**Kick-off: flying-wing survey drone**

Surveyors and farm advisers want to map fields with a real camera, alone, from a car. We will build them a fixed-wing flying-wing survey drone, 300 a year.

**Given**
- Camera: 120 × 67 × 45 mm over its grip, 62 mm lens reaching 55 mm from the back, 410 g, micro-USB release in one end. It looks straight down and comes out without tools.
- Battery: our 11.1 V, 2,700 mAh packs, up to 110 × 35 × 26 mm, 200 g, XT60 plug.

**Targets**
- Flying mass 1,250 g with camera.
- Span up to 1.3 m, length up to 0.7 m. Packed without tools, the largest piece is at most 1.05 m long.
- Motor input 220 W; top speed 80 km/h; 30 minutes in the air.
- Survey lines at 16 m/s through the air, in wind up to 8 m/s from any side.
- One person launches it by hand. It lands on grass or bare soil, with no runway or other equipment.
- Pull-ups and gusts of 5 g.
- A nose-first arrival at 70 g must not drive the battery into the electronics.
- Wet grass and dust must not reach the lens. It is not flown in rain.
- If the drive fails, steering stays alive. The operator can cut the drive by hand on the ground.

**Money and shop**
We are a small drone workshop. Parts and labour may cost 900 euros, without camera and battery. Tooling may cost 80,000 euros in all, and two people do the assembly.

## Design

**Mass first, because everything lands on it**

Camera and battery take 610 g of the 1,250 g. That leaves 640 g for airframe, drive and electronics, so I count grams from the start. The wing has about 0.29 m² in plan, winglets included. At 13.9 N (1,415 g, where my sum ends up) and a lift coefficient of 0.85 it stalls at √(2 × 13.9 / (1.225 × 0.29 × 0.85)) = 9.6 m/s. A firm throw at 12 m/s leaves a quarter in hand.

For the wing I compare a hollow glass shell with solid bead foam. Two 0.3 mm skins over 0.29 m² weigh about 330 g and need hours of lay-up. Wing, elevons and winglets in expanded polypropylene (EPP) hold 5.2 litres, or about 156 g at 30 g a litre, and come out of the mould finished. EPP also springs back after a knock. Carbon tubes take the bending that it can't.

**Where the propeller and the camera go**

A propeller in the nose would meet the ground first and crowd the camera. I put it behind, in a notch of the trailing edge. The camera goes in front at station 108 (millimetres aft of the nose) and the battery lies across the belly at 229.5. I estimate the balance at station 191, 31 mm ahead of the neutral point, still to be checked on the first aircraft.

The 140 mm propeller turns about a line 14 mm above the root chord, so its tips reach 56 mm below it. The belly reaches only 53.5 mm, at the bay cover, so a plain belly landing would break blades. One central keel would stand in the camera's view or under the battery hatch. I use two foam runners, 105 mm either side, with soles at 70 mm: 14 mm under the blade tips and 16.5 mm under the bay cover. Their flat begins 64 mm ahead of the centre of mass, which is about 60 mm above the ground, so the aircraft tips forward only at a friction above 64/60 = 1.07. Each has a 1 mm polycarbonate wear strip that peels off.

**Carrying 5 g through foam**

At 5 g each half-wing lifts about 35 N, acting some 0.24 m out: 8.3 N m at the centre. The 8 × 6 mm cross tube has a section modulus of 34 mm³, so it sees about 240 MPa. Outboard, a 6 × 4 mm tube swept 28 degrees takes about 6 N m on 17 mm³, or 350 MPa. Pultruded carbon takes 800 MPa or more along its fibres, so it bears both. A nylon joiner hands the load from one tube to the other.

In the middle, a milled 6061 plate with the motor boom lies on top of the wing and a 1 mm aluminium tray lies below. Four screws clamp the foam between them, and spacers limit the squeeze to 0.5 mm. The motor sits on a separate 7075 mount that closes the boom from below.

**Elevons without hinges to assemble**

Pinned hinges mean more parts and gaps. I let the foam bend: a web 3.5 mm thick over a groove 20 mm long. R3 corners stiffen its ends, so it bends like about 18 mm of even web. At 20 degrees (0.349 rad) the skin strains by 3.5 × 0.349 / (2 × 18) = 3.4%. I mould each elevon apart, with a 6 × 8 mm bar that is glued into a rebate of the wing.

Bending the web takes about 0.14 N m, with foam at 5 MPa, and the air at 80 km/h adds 0.15. The micro servo gives 0.2 N m steadily; a 10 mm arm on a 20 mm horn makes that 0.4 at the elevon, against 0.29 needed. A 5 × 4 mm carbon tube limits the flap's twist.

**Packing and changing the camera**

With fixed winglets the wing is 1,160 mm long, too long for the 1.05 m limit. So the winglets pull off at 455 mm from the centre. Two 4 mm carbon pins carry the bending and four pairs of magnets hold each one on. A peg and a reversed magnet pattern stop it going on wrong.

The camera lies face down in a nylon cradle inside a nose pod, which slides onto two 5 mm carbon rails. A thumbscrew only keeps it from sliding off. To take the camera out, the operator removes the bay cover and the pod (one thumbscrew each), draws a plug and opens two straps. Spring pins carry the shutter signal, so no lead ties pod to wing. A taped-in glass window closes the belly under the lens.

**Drive and supply**

A 2212 motor of 2,200 rpm/V gives 4.3 mN m an ampere: 0.06 N m at 14 A, and 20 A × 11.1 V = 222 W just after the throw. At 20,000 rpm and 114 mm pitch the propeller's pitch speed is 38 m/s, well above the 22 m/s wanted.

The power board splits the battery into four fused branches: the motor, each servo and the autopilot. A latching button on the boom works the motor's switch by wire, with no processor between. A blown motor fuse leaves the servos live.

Holding 16 m/s over the ground in an 8 m/s tail wind leaves 8 m/s of airspeed, below the stall. Satellite speed alone won't do, so a pitot-static probe hangs under the left wing, with its sensor in a bay beside it.

Receiver and compass sit in the left wing, away from the power leads, and the modem in the right. The servo and radio leads have 10 mm ways over tray and runner, which their plugs pass; the airspeed sensor's lead shares the receiver's. Outboard of the runners, narrow grooves grip the servos' twisted cores.

**A battery that wants to keep going**

At 70 g the pack pushes with 0.2 × 9.81 × 70 = 137 N. A padded wall of 1.5 mm 5052 stands ahead of it, 1.9 mm from the autopilot's case, and is screwed to the plate's front posts. The pack's centre lies 17.75 mm below the middle of the feet, which are 48 mm wide together: 137 × 17.75 / 18 = 135 MPa at the bends. The sheet yields near 190.

**Where the tooling money goes**

The budget goes mainly to six foam moulds (wing, two elevons, two winglets, one runner for both sides) and two injection moulds for the ABS pod, whose surface shows. The seven nylon shapes are sintered. At perhaps 4,000 euros a mould they would cost 7 × 4,000 / 300 = 93 euros an aircraft in the first year. Sintering also allows crossing bores and undercuts. Tray and battery stop are laser-cut and bent, the bay cover is vacuum-formed polycarbonate, and horns, runner ribs, wear strips and skids are cut from sheet, the last two with bent noses. Motor, servos, speed controller, radios and connectors are stock units.

**Building and servicing it**

Rails, spars and stiffeners are bonded into the wing in a jig, then the airspeed set, joint ribs, elevons, servos, radios and runners. The tray is built on the bench with boards and controller, then screwed up to plate and rail clips. Pod, battery, cover and winglets follow, and the propeller comes last, after the control check. Servos and radios unplug under their own foam lids.

**Check against the brief**

The model still has the 165 g that must come out if the buyer says no.

- Volume, 300 a year: the processes suit it; assembly hours are to be tested.
- Mass: missed. Foam parts with spars and ribs 306 g, pod 116, core 197, drive 81, servos 30, electronics 75, battery 200, camera 410: 1,415 g, 13% over. I would keep the runners and the metal core and accept the faster stall, but that is for the buyer to say: may it fly at 1,415 g? I release no moulds before the answer: if it is no, 165 g must come out of the 619 g of foam parts, pod and core, which means a dearer redesign.
- Span 1,160 mm and length about 620 mm: met. Largest packed piece about 916 mm over the pegs: met.
- Camera and battery fit, and tool-free removal: met. The 120 mm camera has 121.2 mm between the cradle's cheeks and 1.2 mm between lens and window; a 26 mm pack clears the cover's floor by about 3 mm. A 35 mm pack just fills the 35 mm between the stop's pads and the cover's latch block, so only the soft pads give it any play.
- Motor input: to be tested. The 222 W just after the throw is for 11.1 V; a full pack starts at 3 × 4.2 = 12.6 V and drives the motor harder, so the autopilot must read the motor's current and the pack's voltage on the power board and limit the input to 220 W. That limit isn't in the model yet.
- 80 km/h: to be tested. 30 minutes: to be tested; 80% of 30 Wh allows 48 W on average.
- 16 m/s in 8 m/s of wind: to be tested. The probe sits in air slowed by the wing and will read low near the stall, so it needs calibrating in flight.
- Hand launch: to be tested. I estimate that full power at 10 m/s, just after a slow throw, uses 18 of the 20 degrees of elevon. The blades pass close behind the thrower's hand, so the autopilot must hold the propeller still until it has felt the throw and the aircraft is clear of the arm. It must then raise the power gradually, because full power below 10 m/s could use up the elevons. That delay, the speed it costs and the rise in power are to be worked out before the first powered flight, and then tested.
- Landing on grass and soil: to be tested. The blades clear the ground up to a flare of about 15 degrees.
- 5 g: the tubes pass by sum; joiners and glue lines are to be tested.
- 70 g nose-first: the stop passes by sum; to be tested with a real pack.
- Lens protected from wet grass and dust: the window closes the belly; its tape seal, and dust that comes in by the bay cover's cooling holes and the 6 mm hole for the autopilot's lamp, are to be tested.
- Manual cut-off: the wired button is laid out for it; to be tested.
- Steering after a drive failure: the separate branches are laid out for it. To be tested with a shorted motor, because the pack's own protection must not trip before the motor's fuse.
- 900 euros and 80,000 euros of tooling: not costed. Sintered nylon parts, stock units and a shared runner mould spare tooling, but sintering makes each part dearer. I need quotes for parts and moulds, and a timed assembly, before I order tooling.

design.py (build123d, millimetres) builds the pieces and their assembly, and ends with product, the parts list, where each made piece names the folder of its shop programs. Its other words: bodies: what moves as one, the first standing still; joins: how the copies of a body hold; joints: a tree, each at 0 in the pose drawn; holds_by: the pair that keeps a setting, or hand, or load; loops: pins that close a linkage; cables: drawn only; order: each copy with the way it comes from, and how far; show: about six seconds of the product at work; flexes: a piece that bends as the hinge; in_place: wound, tied or threaded where it sits; yearly: how many are made in a year; spec: the ratings, loads, sizes and flows of such a product; drives: what moves each axis; tools: tool points with their payload; balances: it walks, flies, swims or balances. Part 1 of 4:

FILE: design.py
"""Flying-wing survey drone: a moulded EPP wing with two elevons, pull-off winglets, a camera pod and a pusher motor on an aluminium core."""
import math
from functools import cache

from build123d import *

# Airframe pieces share one origin, the tip of the nose: y is the station aft of it, z the height over the root chord, +x the left wing.

# ---- Wing
HALF_SPAN = 455  # to the winglet seam
LE_ROOT, LE_SWEEP = -5, 31  # where the leading edge, drawn on, meets the centreline
TE_ROOT, TE_SWEEP = 297, 26.2
BLEND = 100  # inside this offset the two panels flow into each other
THICK, CAMBER, TAIL = 0.105, 0.14, 3  # reflexed section, 11% thick with its trailing edge
REFLEX = (0.8, 0.5)  # the part of the chord at which the camber line dips under it, at the root and at the seam
WASHOUT, TWIST_AT = 3, 0.3
FOAM_DENSITY, RUNNER_DENSITY = 30, 45  # moulded EPP, grams a litre
SECTIONS = 13  # each side of the centreline
DRAFT = 2
NOTCH_FRONT, NOTCH_CORNER, NOTCH_END, NOTCH_R = 257, (72, 261), (104, 347), 19
VENT_D, VENT_H, VENT_SPAN, VENT_CHORD, VENT_FIRST = 9, 0.6, 27.7, 24, 111.5  # marks of the mould's steam vents
VENT_FLANK = 25

# ---- Elevons and their linkage
HINGE_IN, HINGE_OUT, HINGE_DEPTH = (76, 271), (452, 446), 0.6  # the line at the root of the hinge, and its depth under the skin
HINGE_FROM, HINGE_TO = -210, 260  # along the hinge from the horn, past both ends of the elevon
FLEX_FROM, FLEX_L, FLEX_T, FLEX_R = -1.2, 20, 3.5, 3  # the hinge is a moulded web of the upper skin, thicker than a bead, over a groove with round corners
BAR_W, BAR_H, BAR_PAST = 6, 8, 3  # each elevon is moulded apart, with a bar ahead of its web that is glued flush into the wing along a fine seam
SLIT_FRONT, SLIT_REAR = 2.6, 4.2
ELEVON_BLUNT = 3  # a pointed inner corner would not fill
THROW = 20
HORN_X, HORN_ARM, HORN_T, HORN_FOOT, HORN_TOP, HORN_HEEL = 250, 20, 2, (9, 40), -5, -9.5  # from the pivot
SERVO_AHEAD, SERVO_DROP, SERVO_ARM = 65, 10, 10  # the shaft, from the hinge
SERVO_L, SERVO_W, SERVO_H, SERVO_NECK, SERVO_LUGS, SERVO_LUG_AT = 23, 12, 23, 6, 32, 5  # micro servo 23 x 12 x 29
ROD_D, ROD_THREAD, ROD_FROM, ROD_HOLE = 2, 10, 13, 1.6  # M2 at both ends; half a turn of a clevis sets the elevon by 0.6 degrees
CLEVIS_L, CLEVIS_D, CLEVIS_FORK, CLEVIS_PIN = 20, 4.6, 10, 1.5
STIFFENER_D, STIFFENER_L, STIFFENER_AT, STIFFENER_DROP, STIFFENER_FROM = 5, 360, 18, 8, -160  # from the pivot

# ---- Spars, bays and grooves of the underside
GLUE, PLAY = 0.05, 0.15  # a side: in foam, and in sintered nylon
SPAR_Z, CROSS_Y, CROSS_D, CROSS_L = -3.9, 158, 8, 380
SPAR_ROOT, SPAR_SWEEP, SPAR_D, SPAR_FROM, SPAR_L = 76, 28, 6, 19, 400
JOINER_WALL, JOINER_WEB, JOINER_FROM, JOINER_TO, JOINER_PAD = 1.1, 6, 6, 52, 5.5
RIBBON_AT, RIBBON_L, RIBBON_H, RIBBON_T = (110, 98, -5), 370, 4, 1
BAY_AT, BAY_L, BAY_W, BAY_ROOF, MODULE_AT = (-114, -31), 50, 30, -3, -107  # receiver and modem, from the hinge at the horn
LID_T, LID_LAP, SERVO_SEAT, BAY_SEAT = 3, 3, -SERVO_DROP - SERVO_W / 2, -15
PLUG_BAY_L, PLUG_BAY_W, PLUG_BAY_ROOF, SERVO_PLUG_AT = 40, 30, -10.5, (-46, -69)  # beside each servo and under its lid, the room for its plug
LEAD_WAY, WAY_ROOF, WAY_FORK, SERVO_WAY_END, RADIO_WAY_END = 10, 0, 50, (8, 168), (8, 173)  # each lead has a way of its own over tray and runner, which its plug passes
GROOVE_W, LEAD_LAY, LEAD_TWIST = 2.6, 30, 0.8  # outboard of the runner a groove grips the servo's twisted cores
AERIAL_FROM, AERIAL_L, AERIAL_AT, AERIAL_ROOF = 16, 164, -36, -11  # a sleeve dipole on a coaxial lead, outboard of the right servo and of all wiring
RECEIVER, MODEM, RECEIVER_BOARD, MODEM_BOARD = (28, 28, 8), (33, 21, 8), 5.2, 3  # their sizes, and the depths of their boards' undersides

# ---- Airspeed: the probe hangs under the left wing, wholly behind the leading edge, and its sensor lies in a bay beside it
PITOT_AT, PITOT_FOOT, PITOT_DROP = (233, 192, 6), (10, 10, 17.5), 38  # the top of its foot, which is glued into a square seat
PITOT_D, PITOT_REACH, PITOT_BEND, PITOT_BORE, PITOT_JACKET = 3, 42, 6, 1, (1.5, 2.4)  # total pressure in the bore, static pressure in the jacket round it
STATIC_AT, STATIC_D = 18, 0.5  # four holes, so far behind the nose
BARB_D, BARB_L, BARB_BORE, BARB_LEVELS = 2.8, 4.9, 1.4, (-0.2, -5)  # total pressure above and static below, on probe and sensor alike
HOSE_D, HOSE_BORE, HOSE_L = 4, 2.4, 14
SENSOR, SENSOR_CHIP, SENSOR_BAY, SENSOR_ROOF, SENSOR_SEAT = (22, 16, 1.6), (10, 12.4, 9.9), (47, 18), 4, -8.5
SENSOR_WAY = ((184, 192), (147, 257))  # the groove for its lead, which passes under the spar into the receiver's bay

# ---- Winglets: offset, leading edge, trailing edge, rise, thickness and trailing-edge thickness (both upright)
WINGLET_ROWS = [(470, 278, 529, 1, 26.5, 3), (485, 290, 537, 4, 26.5, 3.2), (500, 307, 546.5, 10, 27, 3.5), (515, 328, 558, 20, 27.5, 4), (530, 354.5, 571, 36, 27.5, 5.2),
                (545, 386, 586.5, 59, 26, 6.6), (560, 422, 604, 85, 23.5, 7.6), (575, 459, 624, 111, 21, 8), (590, 496, 646, 137, 18.5, 8)]
CANT, TIP_X, TIP_TOE, TIP_END = 60, 575.4, 0.015, 619
WINGLET_VENT_X, WINGLET_VENT_FIRST = (485, 513, 535, 556), 332
RIB_Y, RIB_Z, RIB_TILT, RIB_L, RIB_H, RIB_T = 352, 1.2, 2, 116, 11, 4
PIN_D, PIN_PITCH, PIN_DEPTH, SOCKET_WALL = 4, 68, 22, 1.3
MAGNET_D, MAGNET_T, MAGNETS = 6, 3, (-50, -20, 20, 50)  # north out in the wing's front pairs and the winglets' rear pairs, south out in the others
PEG_D, PEG_L, PEG_AT = 2.6, 3, 2.6  # above the middle on the wing and below it on the winglets, so that neither goes on upside down

# ---- Pod
POD_WALL, POD_GAP, POD_BOW, POD_END = 1.3, 0.3, 430, 146
POD_NOSE = [(58, 38), (39, 35.5), (24, 30), (10, 21.5), (2.5, 12), (0, 0), (2.5, -15), (10, -32), (22, -43.5), (36, -48.5), (50, -50)]  # side view
POD_RIM, POD_RIM_SLOPE = [(101, 52.3), (77, 79), (64, 88.7), (40, 93.6), (0, 95)], 0.42
# The skirt flows from the crease round the raised centre to the rim on the wing: (crease, middle, rim in plan) from the centreline over the top to the leading edge.
POD_TOP = [((0, 51, 37.4), (0, 73, 29), (0, 95)), ((22, 50.3, 37.1), (26, 72.5, 28.8), (30, 94.3)), ((37, 48.7, 36.7), (44, 70.5, 28), (52, 92.5)),
           ((45, 45.7, 36), (54.5, 66.5, 26.3), (66, 88)), ((49, 38.5, 34.3), (61, 59, 23.5), (77, 79)), ((51, 26, 29.6), (66, 48.5, 18.5), (88, 67)),
           ((52, 10.5, 17), (70, 37.5, 10), (96.5, 57.5))]
POD_EDGE = ((52.5, 3.2, 0), (73, 31.3, 0), (101, 52.3, 0))
POD_UNDER = [((51, 6, -10), (70.5, 35, -8), (96.5, 57.5)), ((47, 12, -18), (65, 45, -14), (88, 67)), ((38, 18, -22), (54, 56, -17), (72, 84)),
             ((20, 20, -23), (30, 60, -18), (40, 93.5)), ((0, 20, -23), (0, 60, -18), (0, 95))]
BELLY_Z, BELLY_HALF, BELLY_R, BELLY_DRAFT = -47.5, 66, 10, 3
CHIN_ROWS = [(-5, 47), (10, 54), (25, 62.5), (40, 65.6), *((y, BELLY_HALF) for y in range(55, POD_END + 15, 15))]  # station, half-width
CHIN_TOP, CHIN_STEP = -4, -15.5
CHIN_LIP, LIP_ARC = [(0.8, -1), (1.4, -1), (1.4, 0), (1.65, 3), (2.5, 3), (2.75, -12), (2.1, -12)], 12
WINDOW_D, GLASS_D, GLASS_T = 40, 50, 1

# ---- Camera and its cradle
CAMERA_W, CAMERA_H, CAMERA_T, CAMERA_GRIP, CAMERA_Y, CAMERA_BACK = 120, 67, 30, 45, 108, 11  # APS-C body 120 x 67 x 45
LENS_D, LENS_X, LENS_L, GRIP_W = 62, 12, 25, 28
PAD_T, STRAP_W, STRAP_T, SADDLE_X, SADDLE_WALLS, CRADLE_WALL = 2, 12, 0.8, 51, (2.2, 1.4), 1.4
CHEEK_X, CHEEK_T, CRADLE_KEEL, CRADLE_LIP = 61.5, 1.8, -43, 3  # the camera is lifted over the lip at the back, and slides out aft
RAIL_X, RAIL_Z, RAIL_D, RAIL_FROM, RAIL_L, RAIL_NOSE = 66, 4, 5, 75, 160, 4  # the pod hangs on two carbon rails
SLEEVE_FROM, SLEEVE_WALL, SLEEVE_MOUTH, CLIP_X, CLIP_W, CLIP_SCREWS = 80, 1.2, 7.6, 58.5, 8, 16
SKID_X, SKID_Y, SKID_FROM, SKID_L, SKID_W, SKID_T = 47, (54, 130), 34, 104, 11, 3
SKID_R, SKID_RAMP, SKID_TIP = 24, 62, 8  # ahead of its flat a skid curves up round the chin
LATCH_X, LATCH_Z, LATCH_BOSS, LATCH_L, LATCH_RECESS = -25.5, -28, 11, 8.5, 1.5  # between the lens and the grip
THUMB_D, THUMB_H, THUMB_THREAD, THUMB_L, THUMB_HOLE, WAVE_T = 14, 9, 4, 8.5, 4.5, 0.5
THUMB_LAND, THUMB_RELIEF, RING_D, RING_BORE, RING_T = 1, 1.5, 7, 3.2, 0.6  # a DIN 6799 ring in the relief keeps a thumbscrew captive
CAMERA_BAY, CAMERA_ROOF, CAMERA_NOTCH, RAIL_BAY = 63, 13, 74, 5
CAMERA_PORT, USB, USB_GRIP = (12, -20.5), (5, 6.9, 1.85), (8, 13, 6)  # micro-USB, in the camera's left end, behind a window of the cheek
TRIGGER_Z, TRIGGER_BODY, TRIGGER_SPIGOT, TRIGGER_TAB, TRIGGER_BOSS = -33, (8, 12, 2.5), (5, 9, 1.5), (11, 15), 7  # the pod's connector, which mates as the pod slides home
TRIGGER_PINS, TRIGGER_PADS, TRIGGER_TAILS = 1.4, 1.5, (2.5, -8)  # the spring pins are pressed in by half of their 2 mm

# ---- Centre plate, boom and motor mount
PLATE_FRONT, PLATE_NOSE, PLATE_REAR, PLATE_R = 164.5, 26, (61, 260.5), 11
PLATE_Z, PLATE_SLOPE, PLATE_T = 19.1, 0.1, 1.5  # it follows the wing's upper face
WEB_ROOT, WEB_END, WEB_R = (16.5, 258), 283, 8
BOOM_HALF, BOOM_FRONT, BOOM_END, BOOM_RAKE, BOOM_CORNER, BOOM_FILLET = 12.5, 177, 285, 18, 5, 4.5
BOOM_ROWS = [(198, 2), (245, 12)]  # station, radius of its shoulders
BOOM_TOP, BOOM_SPLIT, BOOM_WALL, BOOM_INNER_R = 28, 8, 1.3, 4
BULKHEAD = (262, 269)
BUTTON_Y, BUTTON_D, BUTTON_HEAD, BUTTON_DISH, BUTTON_SINK, BUTTON_STROKE = 192, 12, 13.5, 16, 1, 1
BUTTON_ROOM, BUTTON_ROOF = (182.5, 206), 25
POSTS, POST_D, POST_Z, POST_FILLET = [(34, 217), (40, 245)], 7, 2, 4
POST_DRILL, MOUNT_DRILL = 7.2, 7.5  # depths of the tapped holes
MOTOR_Z, MOUNT_FRONT, MOUNT_WALL, MOUNT_R, MOUNT_SCREW_X, MOUNT_SEAT = 14, 260, 3, 8, 7.5, 5
MOTOR_HOLES = [(8, 0), (-8, 0), (0, 9.5), (0, -9.5)]  # motor face 16 x 19, M3
SHAFT_CLEAR, MOUNT_SLOT, MOUNT_FLOOR = 7, 7, 1.2

# ---- Motor and propeller, from the end of the boom
MOTOR_D, NECK_D, NECK_L, CAN_FROM, CAN_TO, MOTOR_L, HUB_L = 27, 22, 5.5, 9.7, 22, 27, 28.3
WIRE_D, WIRE_X, WIRE_AT = 2.3, 6, 3.5  # the three leads leave the side of its base, downward
STATOR_D, TEETH, POLES, SHAFT_D, CAN_WALL = 22, 12, 14, 3, 1.2  # the steel can returns the magnets' flux
BEARING_D, BEARING_W, BEARINGS, TUBE_D = 7, 3, (1.5, 20), 8.6
PROP_Y, PROP_HUB, PROP_T, PROP_BORE, STUD_END = 36.4, 11.5, 5, 5, 52
ADAPTER_D, WASHER_T = 7.2, 1
PROP_PITCH, GRUB_D, GRUB_L, GRUB_AT, SHAFT_FLAT, MOTOR_TAP = 114, 2, 2.5, 31.5, 1.1, 5
BLADE_ROWS = [(4, 4.4, 3, 2.6), (11, 9, 2.4, 3.2), (19, 14.5, 1.8, 3.7), (29, 16.3, 1.5, 3.2), (40, 15.8, 1.3, 2.5), (51, 13.3, 1.1, 1.7), (61, 9, 0.8, 0.9), (70, 2.8, 0.6, 0.3)]  # radius, chord, thickness, middle

# ---- Tray, bay cover and what they carry
SEAT_Z, TRAY_T, TRAY_R, TRAY_HALF, TRAY_END = -8, 1, 1, 62, 255
NIP = 0.5  # plate and tray squeeze the foam by so much
FLANGE_HALF, FLANGE_Z, FLANGE_TAB = 44, -15, 7
COVER_T, COVER_HALF, COVER_RIM, COVER_END, COVER_TONGUE = 1, 64.2, 70, 258, 8
COVER_KEEL, COVER_BLEND = [(130, -43.8), (198, -53.5), (255, -44)], 80  # station and depth; its front slopes into the chin
TAIL_DRAFT, KEEPER_Z, KEEPER_FRONT, KEEPER_W, KEEPER_SCREWS, OUTLETS, OUTLET_D = 4, -20, 247.5, 26, (9.5, 251.3), (20, 36), 8
GROUND_Z = -70  # the soles of the runners, 14 below the propeller's tips
RUNNER_X, RUNNER_ROOT, RUNNER_SOLE, RUNNER_END, RUNNER_Z, RUNNER_TILT = 105, (96, 278, 54), (99, 274, 20), 0.85, -9.5, 1  # front, rear and width; an end is 0.85 widths long
RUNNER_TOE, RUNNER_R, RUNNER_RAMP = 127, 20, 74  # the flat of the sole begins 64 ahead of the centre of mass, and a ski's nose rises from it
WEAR_L, WEAR_W, WEAR_T, WEAR_TIP = 142, 16, 1, 18
TIE_W, TIE_TIP, TIE_T, TIE_DEPTH = 44, 22, 2, 30  # the rib that ties a runner to the spars
BATTERY, BATTERY_ROOM, BATTERY_Y, BATTERY_STRAP_X = (106, 34, 25), 36, 229.5, 20  # there is room for a pack of 110 x 35 x 26
BATTERY_PAD_T, HEAD_ROOM = 6, 7  # the pad holds the pack well off the heads of the tray's screws
STOP_T, STOP_R, STOP_HALF, STOP_Z, STOP_FOOT, STOP_PAD = 1.5, 1.5, 52, -32, (24, 12), (24, 17, 3)  # the padded wall between the pack and the boards
ESC, ESC_Y = (24, 45, 8), 223.5  # its socket ends at the tail of the tray, so that the motor's plug stands in the open
MR30, MR30_PITCH, MR30_GRIP = (13.4, 10, 5.2), 3.5, 11  # MR30, with its cap
CORE_BAY = [(12.5, 172), (21, 184), (24, 232), (20, 250), (12, 250), (12, 270)]
LEAD_WINDOW, WINDOW_R, EDGING_T, EDGING_LIP = (0, 174, 11, 20), 3, 0.6, 1.2
BOARD_T, PILOT_AT, PILOT_SIZE, PILOT_HOLES = 1.6, (31.5, 177.5), (44, 54), 30.5  # 30.5 mm autopilot square
DAMPER, DAMPER_T, CASE_WALL, CASE_BOSS, LID_H, LID_W, LID_EAR = 10, 3, 1.2, 5, 4.5, 39, 2
PILOT_ROW, PILOT_LAMP, SIGHT_D = 22.8, (7.5, 15), 6  # the sockets and the lamp, from the middle, and the lamp's hole in the bay cover
PILOT_SOCKETS = {"camera": (3, -14, -PILOT_ROW), "receiver": (6, -1, -PILOT_ROW), "modem": (6, 14, -PILOT_ROW), "power": (8, 8, PILOT_ROW), "airspeed": (4, -8, PILOT_ROW)}  # JST PH: pins and place
POWER_AT, POWER_SIZE, POWER_HOLES, STANDOFF_L, POWER_ROW = (-31, 178), (48, 56), (41, 49), 6, -3.5
POWER_SOCKETS = {"left servo": (3, 11.5, POWER_ROW), "right servo": (3, 1, POWER_ROW), "button": (3, -4.5, 24.5), "link": (8, -13.5, POWER_ROW)}
POWER_PADS, POWER_HOLE, THROTTLE_PADS, THROTTLE_HOLE = [(-20, 16.5), (-20, 9)], 2.4, [(-21, 2.5), (-18.5, 2.5)], 1  # the speed controller's plus and minus, pulse and ground
PLUG_GRIP = 0.04  # a plug is this much wider than its socket
PH_PITCH, PH_W, PH_H, PH_PLUG, PH_OFFSET, PH_HOLE = 2, 4.5, 6, 8, 0.55, 0.75  # JST PH
GH, GH_MOUTH, GH_GRIP, GH_PITCH = (4, 10.8, 4.3), (3.2, 8.8, 2.6), 2.5, 1.25  # JST GH, six ways, side entry
JR, JR_SHROUD, JR_DEPTH, JR_PITCH = (14, 8, 2.6), (18, 10, 4.4), 8, 2.54  # JR servo connector
XT60, XT60_PITCH, XT60_HOLE, XT60_AT = (15.6, 8.2, 16), 7.2, 4.5, (13, 10)  # XT60, upright on the power board, 16 or more from any pack

# ---- What follows from these
SIDES = (1, -1)  # left, right
TRAY_Z = SEAT_Z - TRAY_T
BOW = Axis((0, POD_BOW, 0), (0, 0, 1))  # the nose is curved about it
SKID_SCREWS = [(side * SKID_X, y) for side in SIDES for y in SKID_Y]
PIVOT_AT = (FLEX_FROM + FLEX_L / 2, -FLEX_T / 2)  # a flap turns about the middle of its web
ROD_RUN = Vector(0, SERVO_AHEAD + PIVOT_AT[0], SERVO_DROP + SERVO_ARM + PIVOT_AT[1] - HORN_ARM)  # from the servo arm's hole to the horn's
ROD_L = round(ROD_RUN.length - 2 * ROD_FROM)
SERVO_LID = (SERVO_H + PLUG_BAY_L + LID_LAP + 0.6, SERVO_LUGS + 4, 3.2)
BAY_LID = (BAY_L + 2 * LID_LAP, BAY_W + 2 * LID_LAP, 4)
SENSOR_LID = (SENSOR_BAY[0] + LID_LAP + 0.8, SENSOR_BAY[1] + 2 * LID_LAP, 3)
FOOT_X, SENSOR_PORT = PITOT_AT[0] - PITOT_FOOT[0] / 2, (-SENSOR[0], 0, -SENSOR[2] - GH[2] / 2)  # the face with the probe's barbs, and the mouth of the sensor's socket
SKID, WEAR = (SKID_L, SKID_W, SKID_T, SKID_R, SKID_RAMP, SKID_TIP), (WEAR_L, WEAR_W, WEAR_T, RUNNER_R, RUNNER_RAMP, WEAR_TIP)
RADIO_PORTS = [(-RECEIVER[0] / 2, 0, -RECEIVER_BOARD - GH[2] / 2), (-MODEM[0] / 2, 0, -MODEM_BOARD - GH[2] / 2)]  # the mouths of their sockets
BAR_FRONT, SOLE_Z = FLEX_FROM - BAR_W, GROUND_Z + WEAR_T
TIE_Y, JOINER_ROOF = CROSS_Y - JOINER_PAD - TIE_T / 2, SPAR_Z + CROSS_D / 2 + JOINER_WALL + 0.3
BATTERY_FRONT = BATTERY_Y - BATTERY[1] / 2
STOP_Y, STOP_TOP, STOP_X = BATTERY_FRONT - STOP_PAD[2], TRAY_Z - STOP_T - STOP_R, STOP_HALF - STOP_FOOT[0] / 2  # the wall's rear face, its top below the bend, and the middle of a foot
CAMERA_FRONT, CAMERA_REAR = CAMERA_Y - CAMERA_H / 2, CAMERA_Y + CAMERA_H / 2
SADDLES = [(-SADDLE_X, CAMERA_BACK - CAMERA_GRIP - PAD_T), (SADDLE_X, CAMERA_BACK - CAMERA_T - PAD_T)]  # under the grip, and beside the lens
CRADLE_BACK, SLEEVE_R, CLIP_L = CAMERA_REAR + 1.5, RAIL_D / 2 + PLAY + SLEEVE_WALL, 2 * (CROSS_Y - POD_END)
CLIP_PLACES = [(side * CLIP_X, CROSS_Y + end * CLIP_SCREWS / 2) for side in SIDES for end in SIDES]
CAMERA_PAD = (STRAP_W, CAMERA_H - 8, 2)
POST_PLACES = [(side * x, y) for x, y in POSTS for side in SIDES]
MOUNT_SCREWS = [(side * MOUNT_SCREW_X, sum(BULKHEAD) / 2) for side in SIDES]
MOUNT_HOLES = [((0, 0), SHAFT_CLEAR), *((at, 3.2) for at in MOTOR_HOLES)]
COVER_TOP = SEAT_Z - NIP  # its rim lies on the foam, round the tray
SIGHT_AT = (PILOT_AT[0] - PILOT_LAMP[0], PILOT_AT[1] + PILOT_LAMP[1])  # the board hangs upside down
STANDOFF_PLACES = [(POWER_AT[0] + a * POWER_HOLES[0] / 2, POWER_AT[1] + b * POWER_HOLES[1] / 2) for a in SIDES for b in SIDES]
KEEPER_PLACES = [(side * KEEPER_SCREWS[0], KEEPER_SCREWS[1]) for side in SIDES]
XT60_POLES = [(XT60_AT[0] + side * XT60_PITCH / 2, XT60_AT[1]) for side in (-1, 1)]  # minus and plus
BEND_Y = POD_END + TRAY_T + TRAY_R  # where the flat of the tray begins
TRAY_WINDOWS = [LEAD_WINDOW, *((side * 44, BATTERY_Y + 3, 26, 14) for side in SIDES)]  # x, y, width, length
STANDING, HANGING = (Align.CENTER, Align.CENTER, Align.MIN), (Align.CENTER, Align.CENTER, Align.MAX)
BEFORE, BEHIND = (Align.MIN, Align.CENTER, Align.CENTER), (Align.MAX, Align.CENTER, Align.CENTER)  # along x
POD_FLOOR = BELLY_Z + POD_WALL
AIRCRAFT = Pos(0, 0, -GROUND_Z) * Rot(0, 0, 180)


def tan(degrees):
    return math.tan(math.radians(degrees))


def both_sides(points):
    return [*points, *((-x, y) for x, y in reversed(points) if x)]


def faired(rows, count=16):
    """Rows at even steps on a fair curve through the given ones, so that a loft through them does not ripple."""
    padded = [tuple(2 * a - b for a, b in zip(*rows[:2])), *rows, tuple(2 * b - a for a, b in zip(*rows[-2:]))]
    for step in range(count):
        k = min(int(at := step * (len(rows) - 1) / (count - 1)), len(rows) - 2)
        t = at - k
        yield [b + t * ((c - a) + t * (2 * a - 5 * b + 4 * c - d + t * (3 * (b - c) + d - a))) / 2 for a, b, c, d in zip(*padded[k:k + 4])]


def across(y):
    """A sketch plane across the aircraft at a station: x stays x, and its y is the height."""
    return Plane.XZ.offset(-y)


def with_mirror(solids):
    return [*solids, *(s.mirror(Plane.YZ) for s in solids)]


def pocket(plane, points, radius=0, depth=30):
    """A drafted pocket that opens downward from its roof on the plane."""
    with BuildPart() as room:
        with BuildSketch(plane) as roof:
            Polygon(*points, align=None)
            if radius:
                fillet(roof.vertices(), radius)
        extrude(amount=depth, dir=-plane.z_dir, taper=-DRAFT)
    return room.part.solid()


def corners(x0, x1, y0, y1):
    return [(x0, y0), (x1, y0), (x1, y1), (x0, y1)]


def channel(start, end, width):
    """A round-bottomed channel for a tube or lead, open to the underside."""
    r, way = width / 2, Vector(end) - Vector(start)
    flare = r + 20 * tan(DRAFT)
    with BuildPart() as room:
        with BuildSketch(Plane(start, x_dir=Vector(0, 0, 1).cross(way), z_dir=way)):
            with BuildLine():
                ThreePointArc((-r, 0), (0, r), (r, 0))
                Polyline((r, 0), (flare, -20), (-flare, -20), (-r, 0))
            make_face()
        extrude(amount=way.length)
    return room.part.solid()


# ================================================================ The wing's skin
def wing_row(x):
    """Leading edge, chord, rise of the leading edge, slope of the chord, thickness, camber, trailing edge and reflex at an offset."""
    out = abs(x) if abs(x) >= BLEND else (x * x / BLEND + BLEND) / 2
    front = LE_ROOT + out * tan(LE_SWEEP)
    chord = TE_ROOT + out * tan(TE_SWEEP) - front
    outward = (out - BLEND / 2) / (HALF_SPAN - BLEND / 2)
    slope = tan(WASHOUT) * outward
    return front, chord, -slope * TWIST_AT * chord, slope, THICK * chord, CAMBER * chord, TAIL, REFLEX[0] + (REFLEX[1] - REFLEX[0]) * outward


def section_point(row, part, side):
    """Station and height at that part of the chord, on the upper (1) or lower (-1) face."""
    front, chord, rise, slope, thick, camber, tail, reflex = row
    half = 5 * thick * (0.2969 * part ** 0.5 - 0.126 * part - 0.3516 * part ** 2 + 0.2843 * part ** 3 - 0.1036 * part ** 4) + tail * part / 2  # NACA four-digit thickness
    return front + part * chord, rise + slope * part * chord + camber * part * (1 - part) * (reflex - part) + side * half


def skin_z(x, y, side=1):
    row = wing_row(x)
    return section_point(row, (y - row[0]) / row[1], side)[1]


def aerofoil(x, row):
    steps = range(-10, 11)
    points = [Vector(x, *section_point(row, (k / 10) ** 2, 1 if k > 0 else -1)) for k in steps]
    return Face(Wire([Edge.make_spline(points, parameters=[k + 10.0 for k in steps]), Edge.make_line(points[-1], points[0])]))


@cache
def wing_skin():
    with BuildPart() as skin:
        loft([aerofoil(x := k * HALF_SPAN / SECTIONS, wing_row(x)) for k in range(-SECTIONS, SECTIONS + 1)])
    return skin.part


def hinge_y(x):
    return HINGE_IN[1] + (abs(x) - HINGE_IN[0]) * (HINGE_OUT[1] - HINGE_IN[1]) / (HINGE_OUT[0] - HINGE_IN[0])


def hinge_plane():
    """At the left horn: x outward along the hinge, y aft, z up."""
    inner, outer = (Vector(x, y, skin_z(x, y) - HINGE_DEPTH) for x, y in (HINGE_IN, HINGE_OUT))
    way = (outer - inner).normalized()
    return Plane(inner + way * ((HORN_X - inner.X) / way.X), x_dir=way, z_dir=way.cross(Vector(0, 0, 1).cross(way)))


HINGE = hinge_plane()
PIVOT = Plane(HINGE.location * Pos(0, *PIVOT_AT))
RIB = Plane((HALF_SPAN, RIB_Y, RIB_Z), x_dir=(0, 1, tan(RIB_TILT)), z_dir=(1, 0, 0))
SPAR = Plane((SPAR_ROOT, CROSS_Y, SPAR_Z), x_dir=(1, tan(SPAR_SWEEP), 0), z_dir=(0, 0, 1))
RIBBON = Plane(RIBBON_AT, x_dir=(1, tan(LE_SWEEP), 0), z_dir=(0, 0, 1))
PLATE = Plane((0, PLATE_FRONT, PLATE_Z), x_dir=(1, 0, 0), z_dir=(0, PLATE_SLOPE, 1))
RUNNER_SEAT = Plane((0, CROSS_Y, RUNNER_Z), x_dir=(1, 0, 0), z_dir=(0, -tan(RUNNER_TILT), 1))
LATCH = Plane((LATCH_X, POD_END, LATCH_Z), x_dir=(1, 0, 0), z_dir=(0, 1, 0))
TRIGGER = Plane((SADDLE_X, POD_END, TRIGGER_Z), x_dir=(1, 0, 0), z_dir=(0, 1, 0))
COVER_TAIL = Plane((0, COVER_KEEL[-1][0] + (KEEPER_Z - COVER_KEEL[-1][1]) * tan(TAIL_DRAFT), KEEPER_Z), x_dir=(1, 0, 0), z_dir=(0, 1, -tan(TAIL_DRAFT)))
KEEPER = COVER_TAIL.offset(-COVER_T)


def across_hinge(u):
    """A sketch plane so far outward along the hinge: its x runs aft, and its y up."""
    return Plane(HINGE.from_local_coords((u, 0, 0)), x_dir=HINGE.y_dir, z_dir=HINGE.x_dir)


def along_hinge(points):
    with BuildPart() as prism:
        with BuildSketch(across_hinge(HINGE_FROM)):
            Polygon(*points, align=None)
        extrude(amount=HINGE_TO - HINGE_FROM, dir=HINGE.x_dir)
    return prism.part.solid()


def rear_wall(w):
    """A point of the drafted wall in which the wing and the elevon's bar end."""
    return FLEX_FROM + w * tan(DRAFT), w


def behind_hinge():
    """What the wing gives up to the left elevon."""
    return along_hinge([rear_wall(20), rear_wall(-30), (120, -30), (120, 20)])


def inner_end(offset):
    """A drafted plane across the hinge, so far outboard of the notch, facing outward."""
    return Plane((*HINGE_IN, skin_z(*HINGE_IN)), z_dir=HINGE.x_dir + (0, 0, tan(DRAFT))).offset(offset)


def along_bar(*points):
    """A section along the hinge that begins with the drafted front and inner end of the elevon's bar."""
    front = [(BAR_FRONT - w * tan(DRAFT), w) for w in (20, -BAR_H)]
    return along_hinge([*front, *points]).split(inner_end(-BAR_PAST))


def bar_rebate():
    """The seat of the left elevon's bar, open upward, aft and outward. Its floor sets the height, and its inner end the slit"""
    return along_bar((10, -BAR_H), (12, 20))


def seam_y(x):
    return hinge_y(x) + BAR_FRONT / HINGE.y_dir.Y


@cache
def notch():
    """The propeller's notch, drafted both ways from the chord."""
    far = (2 * NOTCH_END[0] - NOTCH_CORNER[0], 2 * NOTCH_END[1] - NOTCH_CORNER[1])
    with BuildPart() as room:
        with BuildSketch() as plan:
            Polygon(*both_sides([(WEB_ROOT[0], WEB_ROOT[1]), NOTCH_CORNER, far]), align=None)
            fillet(plan.vertices().group_by(Axis.Y)[1], NOTCH_R)
        extrude(plan.sketch, amount=30, both=True, taper=-1)
    return room.part.solid()


def vent_marks(places, height):
    """Low round marks that stand square to the upper face."""
    mark = Solid.make_loft([Wire.make_circle(VENT_D / 2 - z / tan(VENT_FLANK), Plane.XY.offset(z)) for z in (-0.7, -0.2, VENT_H)])
    normal = lambda x, y: (height(x - 0.5, y) - height(x + 0.5, y), height(x, y - 0.5) - height(x, y + 0.5), 1)
    return [Plane((x, y, height(x, y)), z_dir=normal(x, y)) * mark for x, y in places]


def plate_half_width(y):
    return PLATE_NOSE + (y - PLATE_FRONT) * (PLATE_REAR[0] - PLATE_NOSE) / (PLATE_REAR[1] - PLATE_FRONT)


def vent_places():
    """The grid of vents over one half of the wing: clear of its edges, and right up to the plate."""
    clear = VENT_D / 2 + 2.5
    notch_x = lambda y: NOTCH_CORNER[0] + (y - NOTCH_CORNER[1]) * (NOTCH_END[0] - NOTCH_CORNER[0]) / (NOTCH_END[1] - NOTCH_CORNER[1])
    for x in (k * VENT_SPAN for k in range(int(HALF_SPAN / VENT_SPAN) + 1)):
        front, chord = wing_row(x)[:2]
        for y in (VENT_FIRST + k * VENT_CHORD for k in range(18)):
            on_plate = y > PLATE_FRONT - VENT_D / 2 and x < plate_half_width(y) + VENT_D / 2
            in_notch = y > NOTCH_FRONT - clear and x < notch_x(y) + clear
            if front + 0.1 * chord < y < front + chord - clear and not on_plate and not in_notch:
                yield x, y


@cache
def wing_outside():
    with BuildPart() as wing:
        add(wing_skin())
        add([notch(), *with_mirror([behind_hinge()])], mode=Mode.SUBTRACT)
        add(with_mirror([bar_rebate()]), mode=Mode.SUBTRACT)
    return wing.part


@cache
def wing_vents():
    """The marks that lie across the seam are shared with the elevons."""
    places = [(side * x, y) for x, y in vent_places() if y < seam_y(x) + VENT_D / 4 for side in ((1, -1) if x else (1,))]
    return Compound(vent_marks(places, skin_z)).cut(plate_recess(), *with_mirror([bar_rebate()])).solids()


@cache
def plate_recess():
    """The seat of the centre plate."""
    with BuildPart() as room:
        with BuildSketch(Plane.XY.offset(-5)) as plan:
            Polygon(*both_sides([(PLATE_NOSE + 0.2, PLATE_FRONT - 0.3), (plate_half_width(270) + 0.3, 270)]), align=None)
            fillet(plan.vertices().group_by(Axis.Y)[0], PLATE_R)
        extrude(amount=35)
        split(bisect_by=PLATE.offset(-PLATE_T))
        for x, y in POST_PLACES:  # the roots of the plate's posts
            with Locations((x, y, PLATE_Z - PLATE_SLOPE * (y - PLATE_FRONT) - PLATE_T - POST_FILLET)):
                Cone(POST_D / 2 + 0.5, POST_D / 2 + 6.5, 6, align=STANDING)
    return room.part.solid()


def runner_plan(front, rear, width):
    end = RUNNER_END * width
    with BuildSketch() as plan:
        Polygon(*corners(-width / 2, width / 2, front + end, rear - end), align=None)
        with Locations((0, front + end), (0, rear - end)):
            Ellipse(width / 2, end)
    return plan.sketch.face()


def runner_root(below=0):
    """The face that is glued to the wing, or the drafted outline of its seat so far below it."""
    (front, rear, width), draft = RUNNER_ROOT, below * tan(DRAFT)
    return RUNNER_SEAT * Pos(0, -CROSS_Y, -below) * runner_plan(front - draft, rear + draft, width + 2 * draft)


def lead_ways():
    """From the tray's window, the way to the left servo's plug and the way to the left bay. They part at a blunt fork"""
    toward = lambda end, u, v: Vector(*tuple(HINGE.from_local_coords((u, v, 0)))[:2]) - Vector(end)
    runs = [(SERVO_WAY_END, toward(SERVO_WAY_END, SERVO_PLUG_AT[0] - JR_SHROUD[0], SERVO_PLUG_AT[1])), (RADIO_WAY_END, toward(RADIO_WAY_END, BAY_AT[0] - BAY_L / 2, BAY_AT[1]))]
    (servo, servo_l), (radio, radio_l) = ((Plane((*end, WAY_ROOF), x_dir=run, z_dir=(0, 0, 1)), run.length) for end, run in runs)
    past_runner = (RUNNER_X + RUNNER_ROOT[2] / 2 + LEAD_WAY - SERVO_WAY_END[0]) / servo.x_dir.X
    fork = [tuple(plane.from_local_coords((at, 0, 0)))[:2] for plane, at in ((servo, 0), (servo, WAY_FORK), (radio, WAY_FORK), (radio, 0))]
    return [pocket(servo, corners(0, past_runner, -LEAD_WAY / 2, LEAD_WAY / 2), 3), pocket(servo, corners(past_runner - 5, servo_l, -GROOVE_W / 2, GROOVE_W / 2)),
            pocket(radio, corners(0, radio_l + 5, -LEAD_WAY / 2, LEAD_WAY / 2), 3), pocket(Plane.XY.offset(WAY_ROOF), fork)]


def airspeed_pockets():
    """In the left wing only: the seat of the probe's foot, the sensor's bay, the seat of its lid and the groove for its lead"""
    level, y = Plane.XY.offset, PITOT_AT[1]
    box = lambda start, end, width: corners(start, end, y - width / 2, y + width / 2)
    start, end = (Vector(*at, WAY_ROOF) for at in SENSOR_WAY)
    inboard = FOOT_X - SENSOR_LID[0]
    return [pocket(level(PITOT_AT[2]), box(FOOT_X - GLUE, FOOT_X + PITOT_FOOT[0] + GLUE, PITOT_FOOT[1] + 2 * GLUE)),
            pocket(level(SENSOR_ROOF), box(FOOT_X - 2, FOOT_X + 1, PITOT_FOOT[1] + 1)),  # the hoses' way
            pocket(level(SENSOR_ROOF), box(inboard + LID_LAP, inboard + LID_LAP + SENSOR_BAY[0], SENSOR_BAY[1]), 2),
            pocket(level(SENSOR_SEAT), box(inboard - 0.2, FOOT_X + 0.2, SENSOR_LID[1] + 0.4), SENSOR_LID[2]),
            pocket(Plane(start, x_dir=end - start, z_dir=(0, 0, 1)), corners(0, (end - start).length, -GROOVE_W / 2, GROOVE_W / 2))]

@cache
def wing_pockets():
    """All that the lower half of the mould sinks into the wing"""
    level = Plane.XY.offset
    servo_front, case_from, case_to = -SERVO_AHEAD - SERVO_W / 2, -SERVO_NECK - SERVO_H, -SERVO_NECK
    lug = (SERVO_LUGS - SERVO_L) / 2
    bay = corners(BAY_AT[0] - BAY_L / 2, BAY_AT[0] + BAY_L / 2, BAY_AT[1] - BAY_W / 2, BAY_AT[1] + BAY_W / 2)
    grown = lambda box, by: corners(box[0][0] - by, box[2][0] + by, box[0][1] - by, box[2][1] + by)
    servo_roof = HINGE.offset(SERVO_W / 2 - SERVO_DROP)
    servo_middle, pad = servo_front + SERVO_L / 2, -JOINER_PAD - TIE_T - 0.1
    one_side = [
        channel(SPAR.from_local_coords((SPAR_FROM + 5, 0, 0)), SPAR.from_local_coords((SPAR_FROM + SPAR_L + 0.5, 0, 0)), SPAR_D + 2 * GLUE),
        pocket(level(JOINER_ROOF), [(SPAR_ROOT + x, CROSS_Y + y) for x, y in ((5, pad), (JOINER_TO + 1, pad), (JOINER_TO + 1, 20), (JOINER_TO - 6, 32), (5, 9))], 2),
        pocket(RIBBON, corners(-0.5, RIBBON_L + 0.5, -RIBBON_T / 2 - GLUE, RIBBON_T / 2 + GLUE), depth=10),
        pocket(servo_roof, corners(case_from - 0.2, case_to + 3, servo_front - 0.1, servo_front + SERVO_L + 0.1)),
        pocket(servo_roof.offset(0.2), corners(case_to - SERVO_LUG_AT - 2.4, case_to - SERVO_LUG_AT + 0.4, servo_front - lug - 0.4, servo_front + SERVO_L + lug + 0.4)),
        pocket(servo_roof.offset(0.4), corners(case_to + 0.5, 6, -SERVO_AHEAD - 14, -SERVO_AHEAD + 12), 2),  # the arm's swing
        pocket(HINGE.offset(-13), corners(-5.2, 5.2, -SERVO_AHEAD, 5)),  # the pushrod's way
        pocket(HINGE.offset(PLUG_BAY_ROOF), corners(case_from - PLUG_BAY_L, case_from + 0.5, servo_middle - PLUG_BAY_W / 2, servo_middle + PLUG_BAY_W / 2), 2),
        pocket(HINGE.offset(SERVO_SEAT), corners(case_from - PLUG_BAY_L - LID_LAP - 0.2, 1, servo_front - lug - 2.2, servo_front + SERVO_L + lug + 2.2), 3),
        pocket(HINGE.offset(BAY_ROOF), bay, 3),
        pocket(HINGE.offset(BAY_SEAT), grown(bay, LID_LAP + 0.2), 4),
        *lead_ways(),
        pocket(level(SEAT_Z + 1.5), corners(BATTERY_STRAP_X - 8, BATTERY_STRAP_X + 7, BATTERY_Y - BATTERY_ROOM / 2 - 2, BATTERY_Y + BATTERY_ROOM / 2 + 2), 1),
        pocket(level(RAIL_Z + RAIL_BAY), corners(CLIP_X - CLIP_W / 2 - 0.5, RAIL_X + RAIL_BAY, CAMERA_NOTCH - 10, CROSS_Y + CLIP_L / 2 + 0.3), 1),  # the cradle's sleeve and the rail's clip
        channel((RAIL_X, CROSS_Y, RAIL_Z), (RAIL_X, RAIL_FROM + RAIL_L + 0.5, RAIL_Z), RAIL_D + 2 * GLUE),
        Pos(RUNNER_X, 0, 0) * Solid.make_loft([runner_root(below).outer_wire() for below in (0, 6)], ruled=True),
        *(Solid.make_cone(POST_D / 2 + 0.8, POST_D / 2 + 0.1, 35, Plane((x, y, -15))) for x, y in POSTS),
    ]
    return [
        *with_mirror(one_side),
        *airspeed_pockets(),
        channel((-CROSS_L / 2 - 0.5, CROSS_Y, SPAR_Z), (CROSS_L / 2 + 0.5, CROSS_Y, SPAR_Z), CROSS_D + 2 * GLUE),
        pocket(level(COVER_TOP), corners(-COVER_RIM - 0.5, COVER_RIM + 0.5, POD_END - COVER_TONGUE - 1, COVER_END + COVER_TONGUE + 4), 3),
        pocket(level(CAMERA_ROOF), corners(-CAMERA_BAY, CAMERA_BAY, 0, CAMERA_REAR + 2), 3),
        pocket(level(25), corners(-RAIL_X - RAIL_BAY, RAIL_X + RAIL_BAY, -5, CAMERA_NOTCH), depth=45),
        pocket(level(20), both_sides(CORE_BAY), 3, 40),  # open at its tail, for the motor's plug and the cooling air
        pocket(level(4), corners(-15, 15, CROSS_Y + 1, CORE_BAY[0][1] + 3.5), 2),  # where the leads meet, over the tray's window
        pocket(HINGE.offset(AERIAL_ROOF), corners(BAY_AT[0], AERIAL_FROM + AERIAL_L + 2, AERIAL_AT - 1, AERIAL_AT + 1)).mirror(Plane.YZ),  # the modem's aerial
    ]


@cache
def rib_pocket():
    """The room for a joint rib in the foam, behind the plane z = 0"""
    with BuildPart() as room:
        with BuildSketch(Plane.XY.offset(-RIB_T)):
            SlotOverall(RIB_L + 2 * GLUE, RIB_H + 2 * GLUE)
        extrude(amount=RIB_T + 1, taper=-1)
        with BuildSketch(Plane.XY.offset(-PIN_DEPTH - SOCKET_WALL - 0.5)):
            with GridLocations(PIN_PITCH, 0, 2, 1):
                Circle(PIN_D / 2 + SOCKET_WALL + GLUE)
        extrude(amount=PIN_DEPTH, taper=-0.6)
    return room.part.solid()


WING_RIB = RIB.location
WINGLET_RIB = RIB.location * Rot(180, 0, 0)


@cache
def make_wing():
    with BuildPart() as wing:
        add(wing_outside())
        add([plate_recess(), *with_mirror([WING_RIB * rib_pocket()])], mode=Mode.SUBTRACT)
        add(wing_pockets(), mode=Mode.SUBTRACT)
        add(wing_vents())
    return wing.part


# ================================================================ Runners
@cache
def runner_outside():
    with BuildPart() as runner:
        loft([Pos(0, 0, SOLE_Z) * runner_plan(*RUNNER_SOLE), runner_root()], ruled=True)
        with BuildSketch(Plane.YZ) as ramp:
            knee = RUNNER_TOE - RUNNER_R * tan(RUNNER_RAMP / 2)
            Polygon((knee, SOLE_Z), (RUNNER_ROOT[1] + 5, SOLE_Z), (RUNNER_ROOT[1] + 5, 0), (knee + SOLE_Z / tan(RUNNER_RAMP), 0), align=None)
            fillet(ramp.vertices().group_by(Axis.Y)[0].sort_by(Axis.X)[0], RUNNER_R)
        extrude(amount=RUNNER_ROOT[2], both=True, mode=Mode.INTERSECT)
    return runner.part


def runner_slot():
    """The drafted slot for the rib."""
    with BuildPart() as slot:
        for depth, width, thick in ((TIE_DEPTH + GLUE, TIE_TIP, TIE_T), (0, TIE_W, TIE_T + 2 * TIE_DEPTH * tan(0.5))):
            with BuildSketch(Plane.XY.offset(RUNNER_Z - depth)):
                with Locations((0, TIE_Y)):
                    Rectangle(width + 2 * GLUE, thick + 2 * GLUE)
        loft()
    return slot.part


def make_runner():
    """A wide foam keel under each spar joiner. The pair takes the landing, and keeps the pod, the propeller and the battery's cover off the ground.
    It tips forward only when the friction passes 1."""
    with BuildPart() as runner:
        add(runner_outside())
        add(runner_slot(), mode=Mode.SUBTRACT)
    return runner.part


def make_runner_rib():
    """Glued into the runner and onto the spar joiner's pad, it hands a sideways blow to the spars."""
    with BuildPart() as rib:
        with BuildSketch(across(0)) as outline:
            Polygon(*both_sides([(TIE_TIP / 2, RUNNER_Z - TIE_DEPTH), (TIE_W / 2, RUNNER_Z), (TIE_W / 2, JOINER_ROOF - 0.5)]), align=None)
            fillet(outline.vertices(), 2)
        extrude(amount=TIE_T / 2, both=True)
    return rib.part


def ski(length, width, thick, radius, angle, tip):
    """A strip with round ends. It lies under z = 0 from the origin aft, and ahead of it curves up to a straight tip."""
    bend = Axis((0, 0, radius), (-1, 0, 0))
    with BuildPart() as strip:
        with BuildSketch(across(0)):
            Rectangle(width, thick, align=(Align.CENTER, Align.MAX))
        revolve(axis=bend, revolution_arc=angle)
        for plane, reach in ((Plane.XY, length), (Plane(Pos(0, 0, radius) * Rot(-angle, 0, 0) * Pos(0, 0, -radius) * Rot(0, 0, 180)), tip)):
            with BuildSketch(plane):
                SlotOverall(2 * reach, width, rotation=90)
                Rectangle(width + 2, reach + 1, align=(Align.CENTER, Align.MAX), mode=Mode.SUBTRACT)
            extrude(amount=-thick)
    return strip.part


def make_wear_strip():
    """The runner's sole: it slides where bare foam would grab and tear, and is peeled off and changed when it is worn."""
    return ski(*WEAR)


# ================================================================ Elevons
def slit_plane():
    """The elevon's outer end, facing inward."""
    opening = (SLIT_REAR - SLIT_FRONT) / (sum(wing_row(HALF_SPAN)[:2]) - HINGE_OUT[1])
    return Plane((HALF_SPAN - SLIT_FRONT, HINGE_OUT[1], skin_z(*HINGE_OUT)), z_dir=(-1, -opening, tan(1)))


def web_groove():
    """Under the web. Its roof follows the skin, so that the web is of one thickness"""
    def roof(u, v):
        at = HINGE.from_local_coords((u, v, 0))
        return skin_z(at.X, at.Y) - at.Z - FLEX_T

    rear = FLEX_FROM + FLEX_L
    with BuildPart() as groove:
        for u in (HINGE_FROM + k * (HINGE_TO - HINGE_FROM) / 6 for k in range(7)):
            with BuildSketch(across_hinge(u)) as section:
                Polygon(rear_wall(roof(u, FLEX_FROM)), rear_wall(-35), (rear + 35 * tan(DRAFT), -35), (rear - roof(u, rear) * tan(DRAFT), roof(u, rear)), align=None)
                fillet(section.vertices().sort_by(Axis.Y)[-2:], FLEX_R)
        loft()
    return groove.part


@cache
def elevon_room():
    """Bar, web and flap."""
    with BuildPart() as room:
        add(along_bar((PIVOT_AT[0], -BAR_H), (PIVOT_AT[0], -30), (120, -30), (120, 20)))
        add(web_groove(), mode=Mode.SUBTRACT)
        split(bisect_by=slit_plane())
        split(bisect_by=inner_end(ELEVON_BLUNT))
        add(along_bar(rear_wall(-BAR_H), rear_wall(20)))  # the bar runs on past both ends
        split(bisect_by=Plane((HALF_SPAN - GLUE, HINGE_OUT[1], skin_z(*HINGE_OUT) + 1), z_dir=(-1, 0, tan(1))))
    return room.part.solid()


@cache
def elevon_outside():
    with BuildPart() as elevon:
        add(wing_skin())
        add(elevon_room(), mode=Mode.INTERSECT)
        add(notch(), mode=Mode.SUBTRACT)
    return elevon.part.solids().sort_by(SortBy.VOLUME)[-1]


def elevon_vents():
    return [(mark & elevon_room()).solid() for mark in vent_marks([(x, y) for x, y in vent_places() if y > seam_y(x) - VENT_D / 4], skin_z)]


def elevon_pockets():
    """The stiffener's channel and the horn's slot"""
    ends = (PIVOT.from_local_coords((u, STIFFENER_AT, -STIFFENER_DROP)) for u in (STIFFENER_FROM - 0.5, STIFFENER_FROM + STIFFENER_L + 0.5))
    return [channel(*ends, STIFFENER_D + 2 * GLUE), pocket(PIVOT.offset(HORN_TOP), corners(-HORN_T / 2 - GLUE, HORN_T / 2 + GLUE, 0, HORN_FOOT[1] + 0.3), depth=15)]


@cache
def make_left_elevon():
    with BuildPart() as elevon:
        add(elevon_outside())
        add(elevon_pockets(), mode=Mode.SUBTRACT)
        add(elevon_vents())
    return elevon.part


def make_right_elevon():
    with BuildPart() as elevon:
        mirror(make_left_elevon(), about=Plane.YZ)
    return elevon.part


# ================================================================ Winglets
def winglet_rows():
    front, chord, rise, slope, _, camber, _, reflex = root = wing_row(HALF_SPAN)
    fade = lambda x: max(0, 1 - (x - HALF_SPAN) / 105)  # the camber runs out in the bend
    return [(HALF_SPAN, root), *((x, (le, te - le, up + rise + slope * (le - front), slope, thick, camber * fade(x), tail, reflex)) for x, le, te, up, thick, tail in WINGLET_ROWS)]


def tip_plane():
    """The winglet's end, square to its cant and facing inward."""
    x, (front, _, rise, slope, *_) = winglet_rows()[-2]
    return Plane(Vector(x, front, rise) + Vector(1, 0, tan(CANT)) * (TIP_X - x), z_dir=(-1, slope * tan(CANT) - TIP_TOE * (1 + tan(CANT) ** 2), -tan(CANT)))


@cache
def winglet_outside():
    with BuildPart() as winglet:
        loft([aerofoil(x, row) for x, row in winglet_rows()])
        split(bisect_by=tip_plane())
        split(bisect_by=across(TIP_END))
    return winglet.part


@cache
def winglet_vents():
    face = winglet_outside().faces().sort_by(SortBy.AREA)[-1]
    height = lambda x, y: max(point.Z for point, _ in face.find_intersection_points(Axis((x, y, 0), (0, 0, 1))))
    edges = lambda x: min(WINGLET_ROWS, key=lambda row: abs(row[0] - x))[1:3]
    places = [(x, y) for x in WINGLET_VENT_X for y in (WINGLET_VENT_FIRST + k * VENT_SPAN for k in range(10)) if edges(x)[0] + 32 < y < edges(x)[1] - 20]
    return vent_marks(places, height)


@cache
def make_left_winglet():
    with BuildPart() as winglet:
        add(winglet_outside())
        add(WINGLET_RIB * rib_pocket(), mode=Mode.SUBTRACT)
        add(winglet_vents())
    return winglet.part


def make_right_winglet():
    with BuildPart() as winglet:
        mirror(make_left_winglet(), about=Plane.YZ)
    return winglet.part


# ================================================================ Pod
def skirt_rays():
    """Lines from the crease to the rim, all round the pod."""
    lift = POD_GAP + POD_WALL
    def on_wing(x, y, side):
        steep = math.hypot(1, skin_z(x + 0.5, y, side) - skin_z(x - 0.5, y, side), skin_z(x, y + 0.5, side) - skin_z(x, y - 0.5, side))
        return x, y, skin_z(x, y, side) + side * lift * steep
    half = [*((a, b, on_wing(*c, 1)) for a, b, c in POD_TOP), POD_EDGE, *((a, b, on_wing(*c, -1)) for a, b, c in POD_UNDER)]
    half = [[Vector(p) for p in ray] for ray in half]
    return half + [[Vector(-p.X, p.Y, p.Z) for p in ray] for ray in half[-2:0:-1]]


def skirt(wall):
    """The pod's skirt, or with a wall the room inside it, drawn on past the crease and the rim and closed there."""
    rays = skirt_rays()
    on_ray = lambda ray, t: ray[0] * ((2 * t - 1) * (t - 1)) + ray[1] * (4 * t * (1 - t)) + ray[2] * (t * (2 * t - 1))

    def loop(t):
        points = [on_ray(ray, t) for ray in rays]
        inward = [(on_ray(ray, t + 0.01) - points[k]).cross(points[(k + 1) % len(rays)] - points[k - 1]).normalized() for k, ray in enumerate(rays)]
        return [p + n * wall for p, n in zip(points, inward)]

    wire = lambda points: Wire([Edge.make_spline(points, periodic=True, parameters=[float(k) for k in range(len(points) + 1)])])
    loops = [loop(t) for t in (-0.15, 0.25, 0.65, 1.05)]
    front, rear = ([Vector(p.X, y, p.Z) for p in points] for points, y in ((loops[0], -20), (loops[-1], POD_END + 20)))
    sides = [Shell.make_loft([wire(points) for points in run], ruled=len(run) == 2) for run in ([front, loops[0]], loops, [loops[-1], rear])]
    return Solid(Shell([Face(wire(front)), *(face for side in sides for face in side.faces()), Face(wire(rear))])).fix()


def belly_section(y, half, bottom, radius, top):
    """A drafted, round-cornered section of the chin or the bay cover; half is its half-width at the tray."""
    width = lambda z: half + (z - TRAY_Z) * tan(BELLY_DRAFT)
    with BuildSketch(across(y)) as section:
        Polygon(*both_sides([(width(bottom), bottom), (width(top), top)]), align=None)
        fillet(section.vertices().group_by(Axis.Y)[0], radius)
    return section.sketch.face()


@cache
def pod_body(wall):
    """The pod's outside, or with a wall the room in it, drawn on to its mouth."""
    with BuildPart() as nose:
        with BuildSketch(Plane.YZ):
            with BuildLine():
                profile = Spline(*POD_NOSE, mode=Mode.PRIVATE)
                profile = Spline(*(profile @ (k / 16) + (profile % (k / 16)).rotate(Axis.Z, 90) * wall for k in range(17)))
                Polyline(profile @ 1, (200, (profile @ 1).Y), (200, (profile @ 0).Y), profile @ 0)
            make_face()
        revolve(axis=BOW)
    with BuildPart() as body:
        loft([belly_section(y, half - wall * 1.15, BELLY_Z + wall, BELLY_R - wall, CHIN_TOP) for y, half in faired(CHIN_ROWS)])
        add(skirt(wall))
        add(nose.part.rotate(BOW, 180), mode=Mode.INTERSECT)
        split(bisect_by=across(POD_END))
    return body.part


def shelled(outer, inner):
    """The wall between two bodies that end in one plane, open there."""
    (*outside, mouth), (*inside, opening) = (body.faces().sort_by(Axis.Y) for body in (outer, inner))
    return Solid(Shell([*outside, *inside, Face(mouth.outer_wire(), [opening.outer_wire()])])).fix()


@cache
def behind_rim():
    """Where the pod is cut back to let the wing in."""
    with BuildPart() as room:
        with BuildSketch(Plane.XY.offset(CHIN_STEP)):
            with BuildLine():
                rim = Spline(*both_sides(POD_RIM[2:]), tangents=((-1, POD_RIM_SLOPE), (-1, -POD_RIM_SLOPE)))
                for end, side in ((rim @ 0, 1), (rim @ 1, -1)):
                    tip, bend = (Vector(side * x, y) for x, y in POD_RIM[:2])
                    Spline(bend, end, tangents=(bend - tip, (-side, POD_RIM_SLOPE)))
                    Polyline(bend, tip + (tip - bend) * 0.5, (side * 120, POD_END + 30), (0, POD_END + 30))
            make_face()
        extrude(amount=60, dir=(0, 0, 1))
    return room.part


@cache
def pod_shell():
    with BuildPart() as pod:
        add(shelled(pod_body(0), pod_body(POD_WALL)))
        add(behind_rim(), mode=Mode.SUBTRACT)
    return pod.part


def make_pod_hood():
    """The pod parts at the leading edge, where it is widest."""
    with BuildPart() as hood:
        add(pod_shell())
        split(bisect_by=Plane.XY)
    return hood.part


def chin_lip():
    """Stands up inside the hood, which it locates and is glued to"""
    with BuildPart() as lip:
        with BuildSketch(Plane.YZ):
            Polygon(*CHIN_LIP, align=None)
        revolve(axis=BOW, revolution_arc=LIP_ARC)
    return lip.part.rotate(BOW, -LIP_ARC / 2)


def belly_holes():
    """The lens's window and the skid screws"""
    return [((LENS_X, CAMERA_Y), WINDOW_D), *((at, 3.4) for at in SKID_SCREWS)]


def make_pod_chin():
    with BuildPart() as chin:
        add(pod_shell())
        split(bisect_by=Plane.XY, keep=Keep.BOTTOM)
        add(chin_lip())
        for at, d in belly_holes():
            with Locations((*at, BELLY_Z)):
                Cylinder(d / 2, 4, mode=Mode.SUBTRACT)
    return chin.part


def make_window():
    """Shuts dirt and water out of the belly, and is changed when it is scratched"""
    return tube(GLASS_D, 0, GLASS_T)


# ================================================================ Centre plate with its boom
def boom_section(y, radius, half=BOOM_HALF, top=BOOM_TOP):
    with BuildSketch(across(y)) as section:
        Polygon(*corners(-half, half, -5, top), align=None)
        fillet(section.vertices().group_by(Axis.Y)[-1], radius)
    return section.sketch.face()


def boom_room(start, end):
    """A round-roofed pocket of the boom, open below"""
    half = BOOM_HALF - BOOM_WALL
    with BuildPart() as room:
        with BuildSketch(across(start)):
            with Locations((0, BOOM_TOP - BOOM_HALF - 15)):
                SlotCenterToCenter(30, 2 * half, rotation=90)
        extrude(amount=start - end)
        fillet(room.edges().group_by(Axis.Y)[0] + room.edges().group_by(Axis.Y)[-1], BOOM_INNER_R)
    return room.part


def plate_plan():
    """The plate, its webs and the boom from above."""
    with BuildSketch() as plan:
        Polygon(*both_sides([(PLATE_NOSE, PLATE_FRONT), PLATE_REAR, WEB_ROOT, (BOOM_HALF, WEB_END), (BOOM_HALF, BOOM_END)]), align=None)
        fillet(plan.vertices().group_by(Axis.Y)[0], PLATE_R)
        fillet([v for v in plan.vertices() if abs(v.Y - WEB_ROOT[1]) < 0.01], WEB_R)
    return plan.sketch
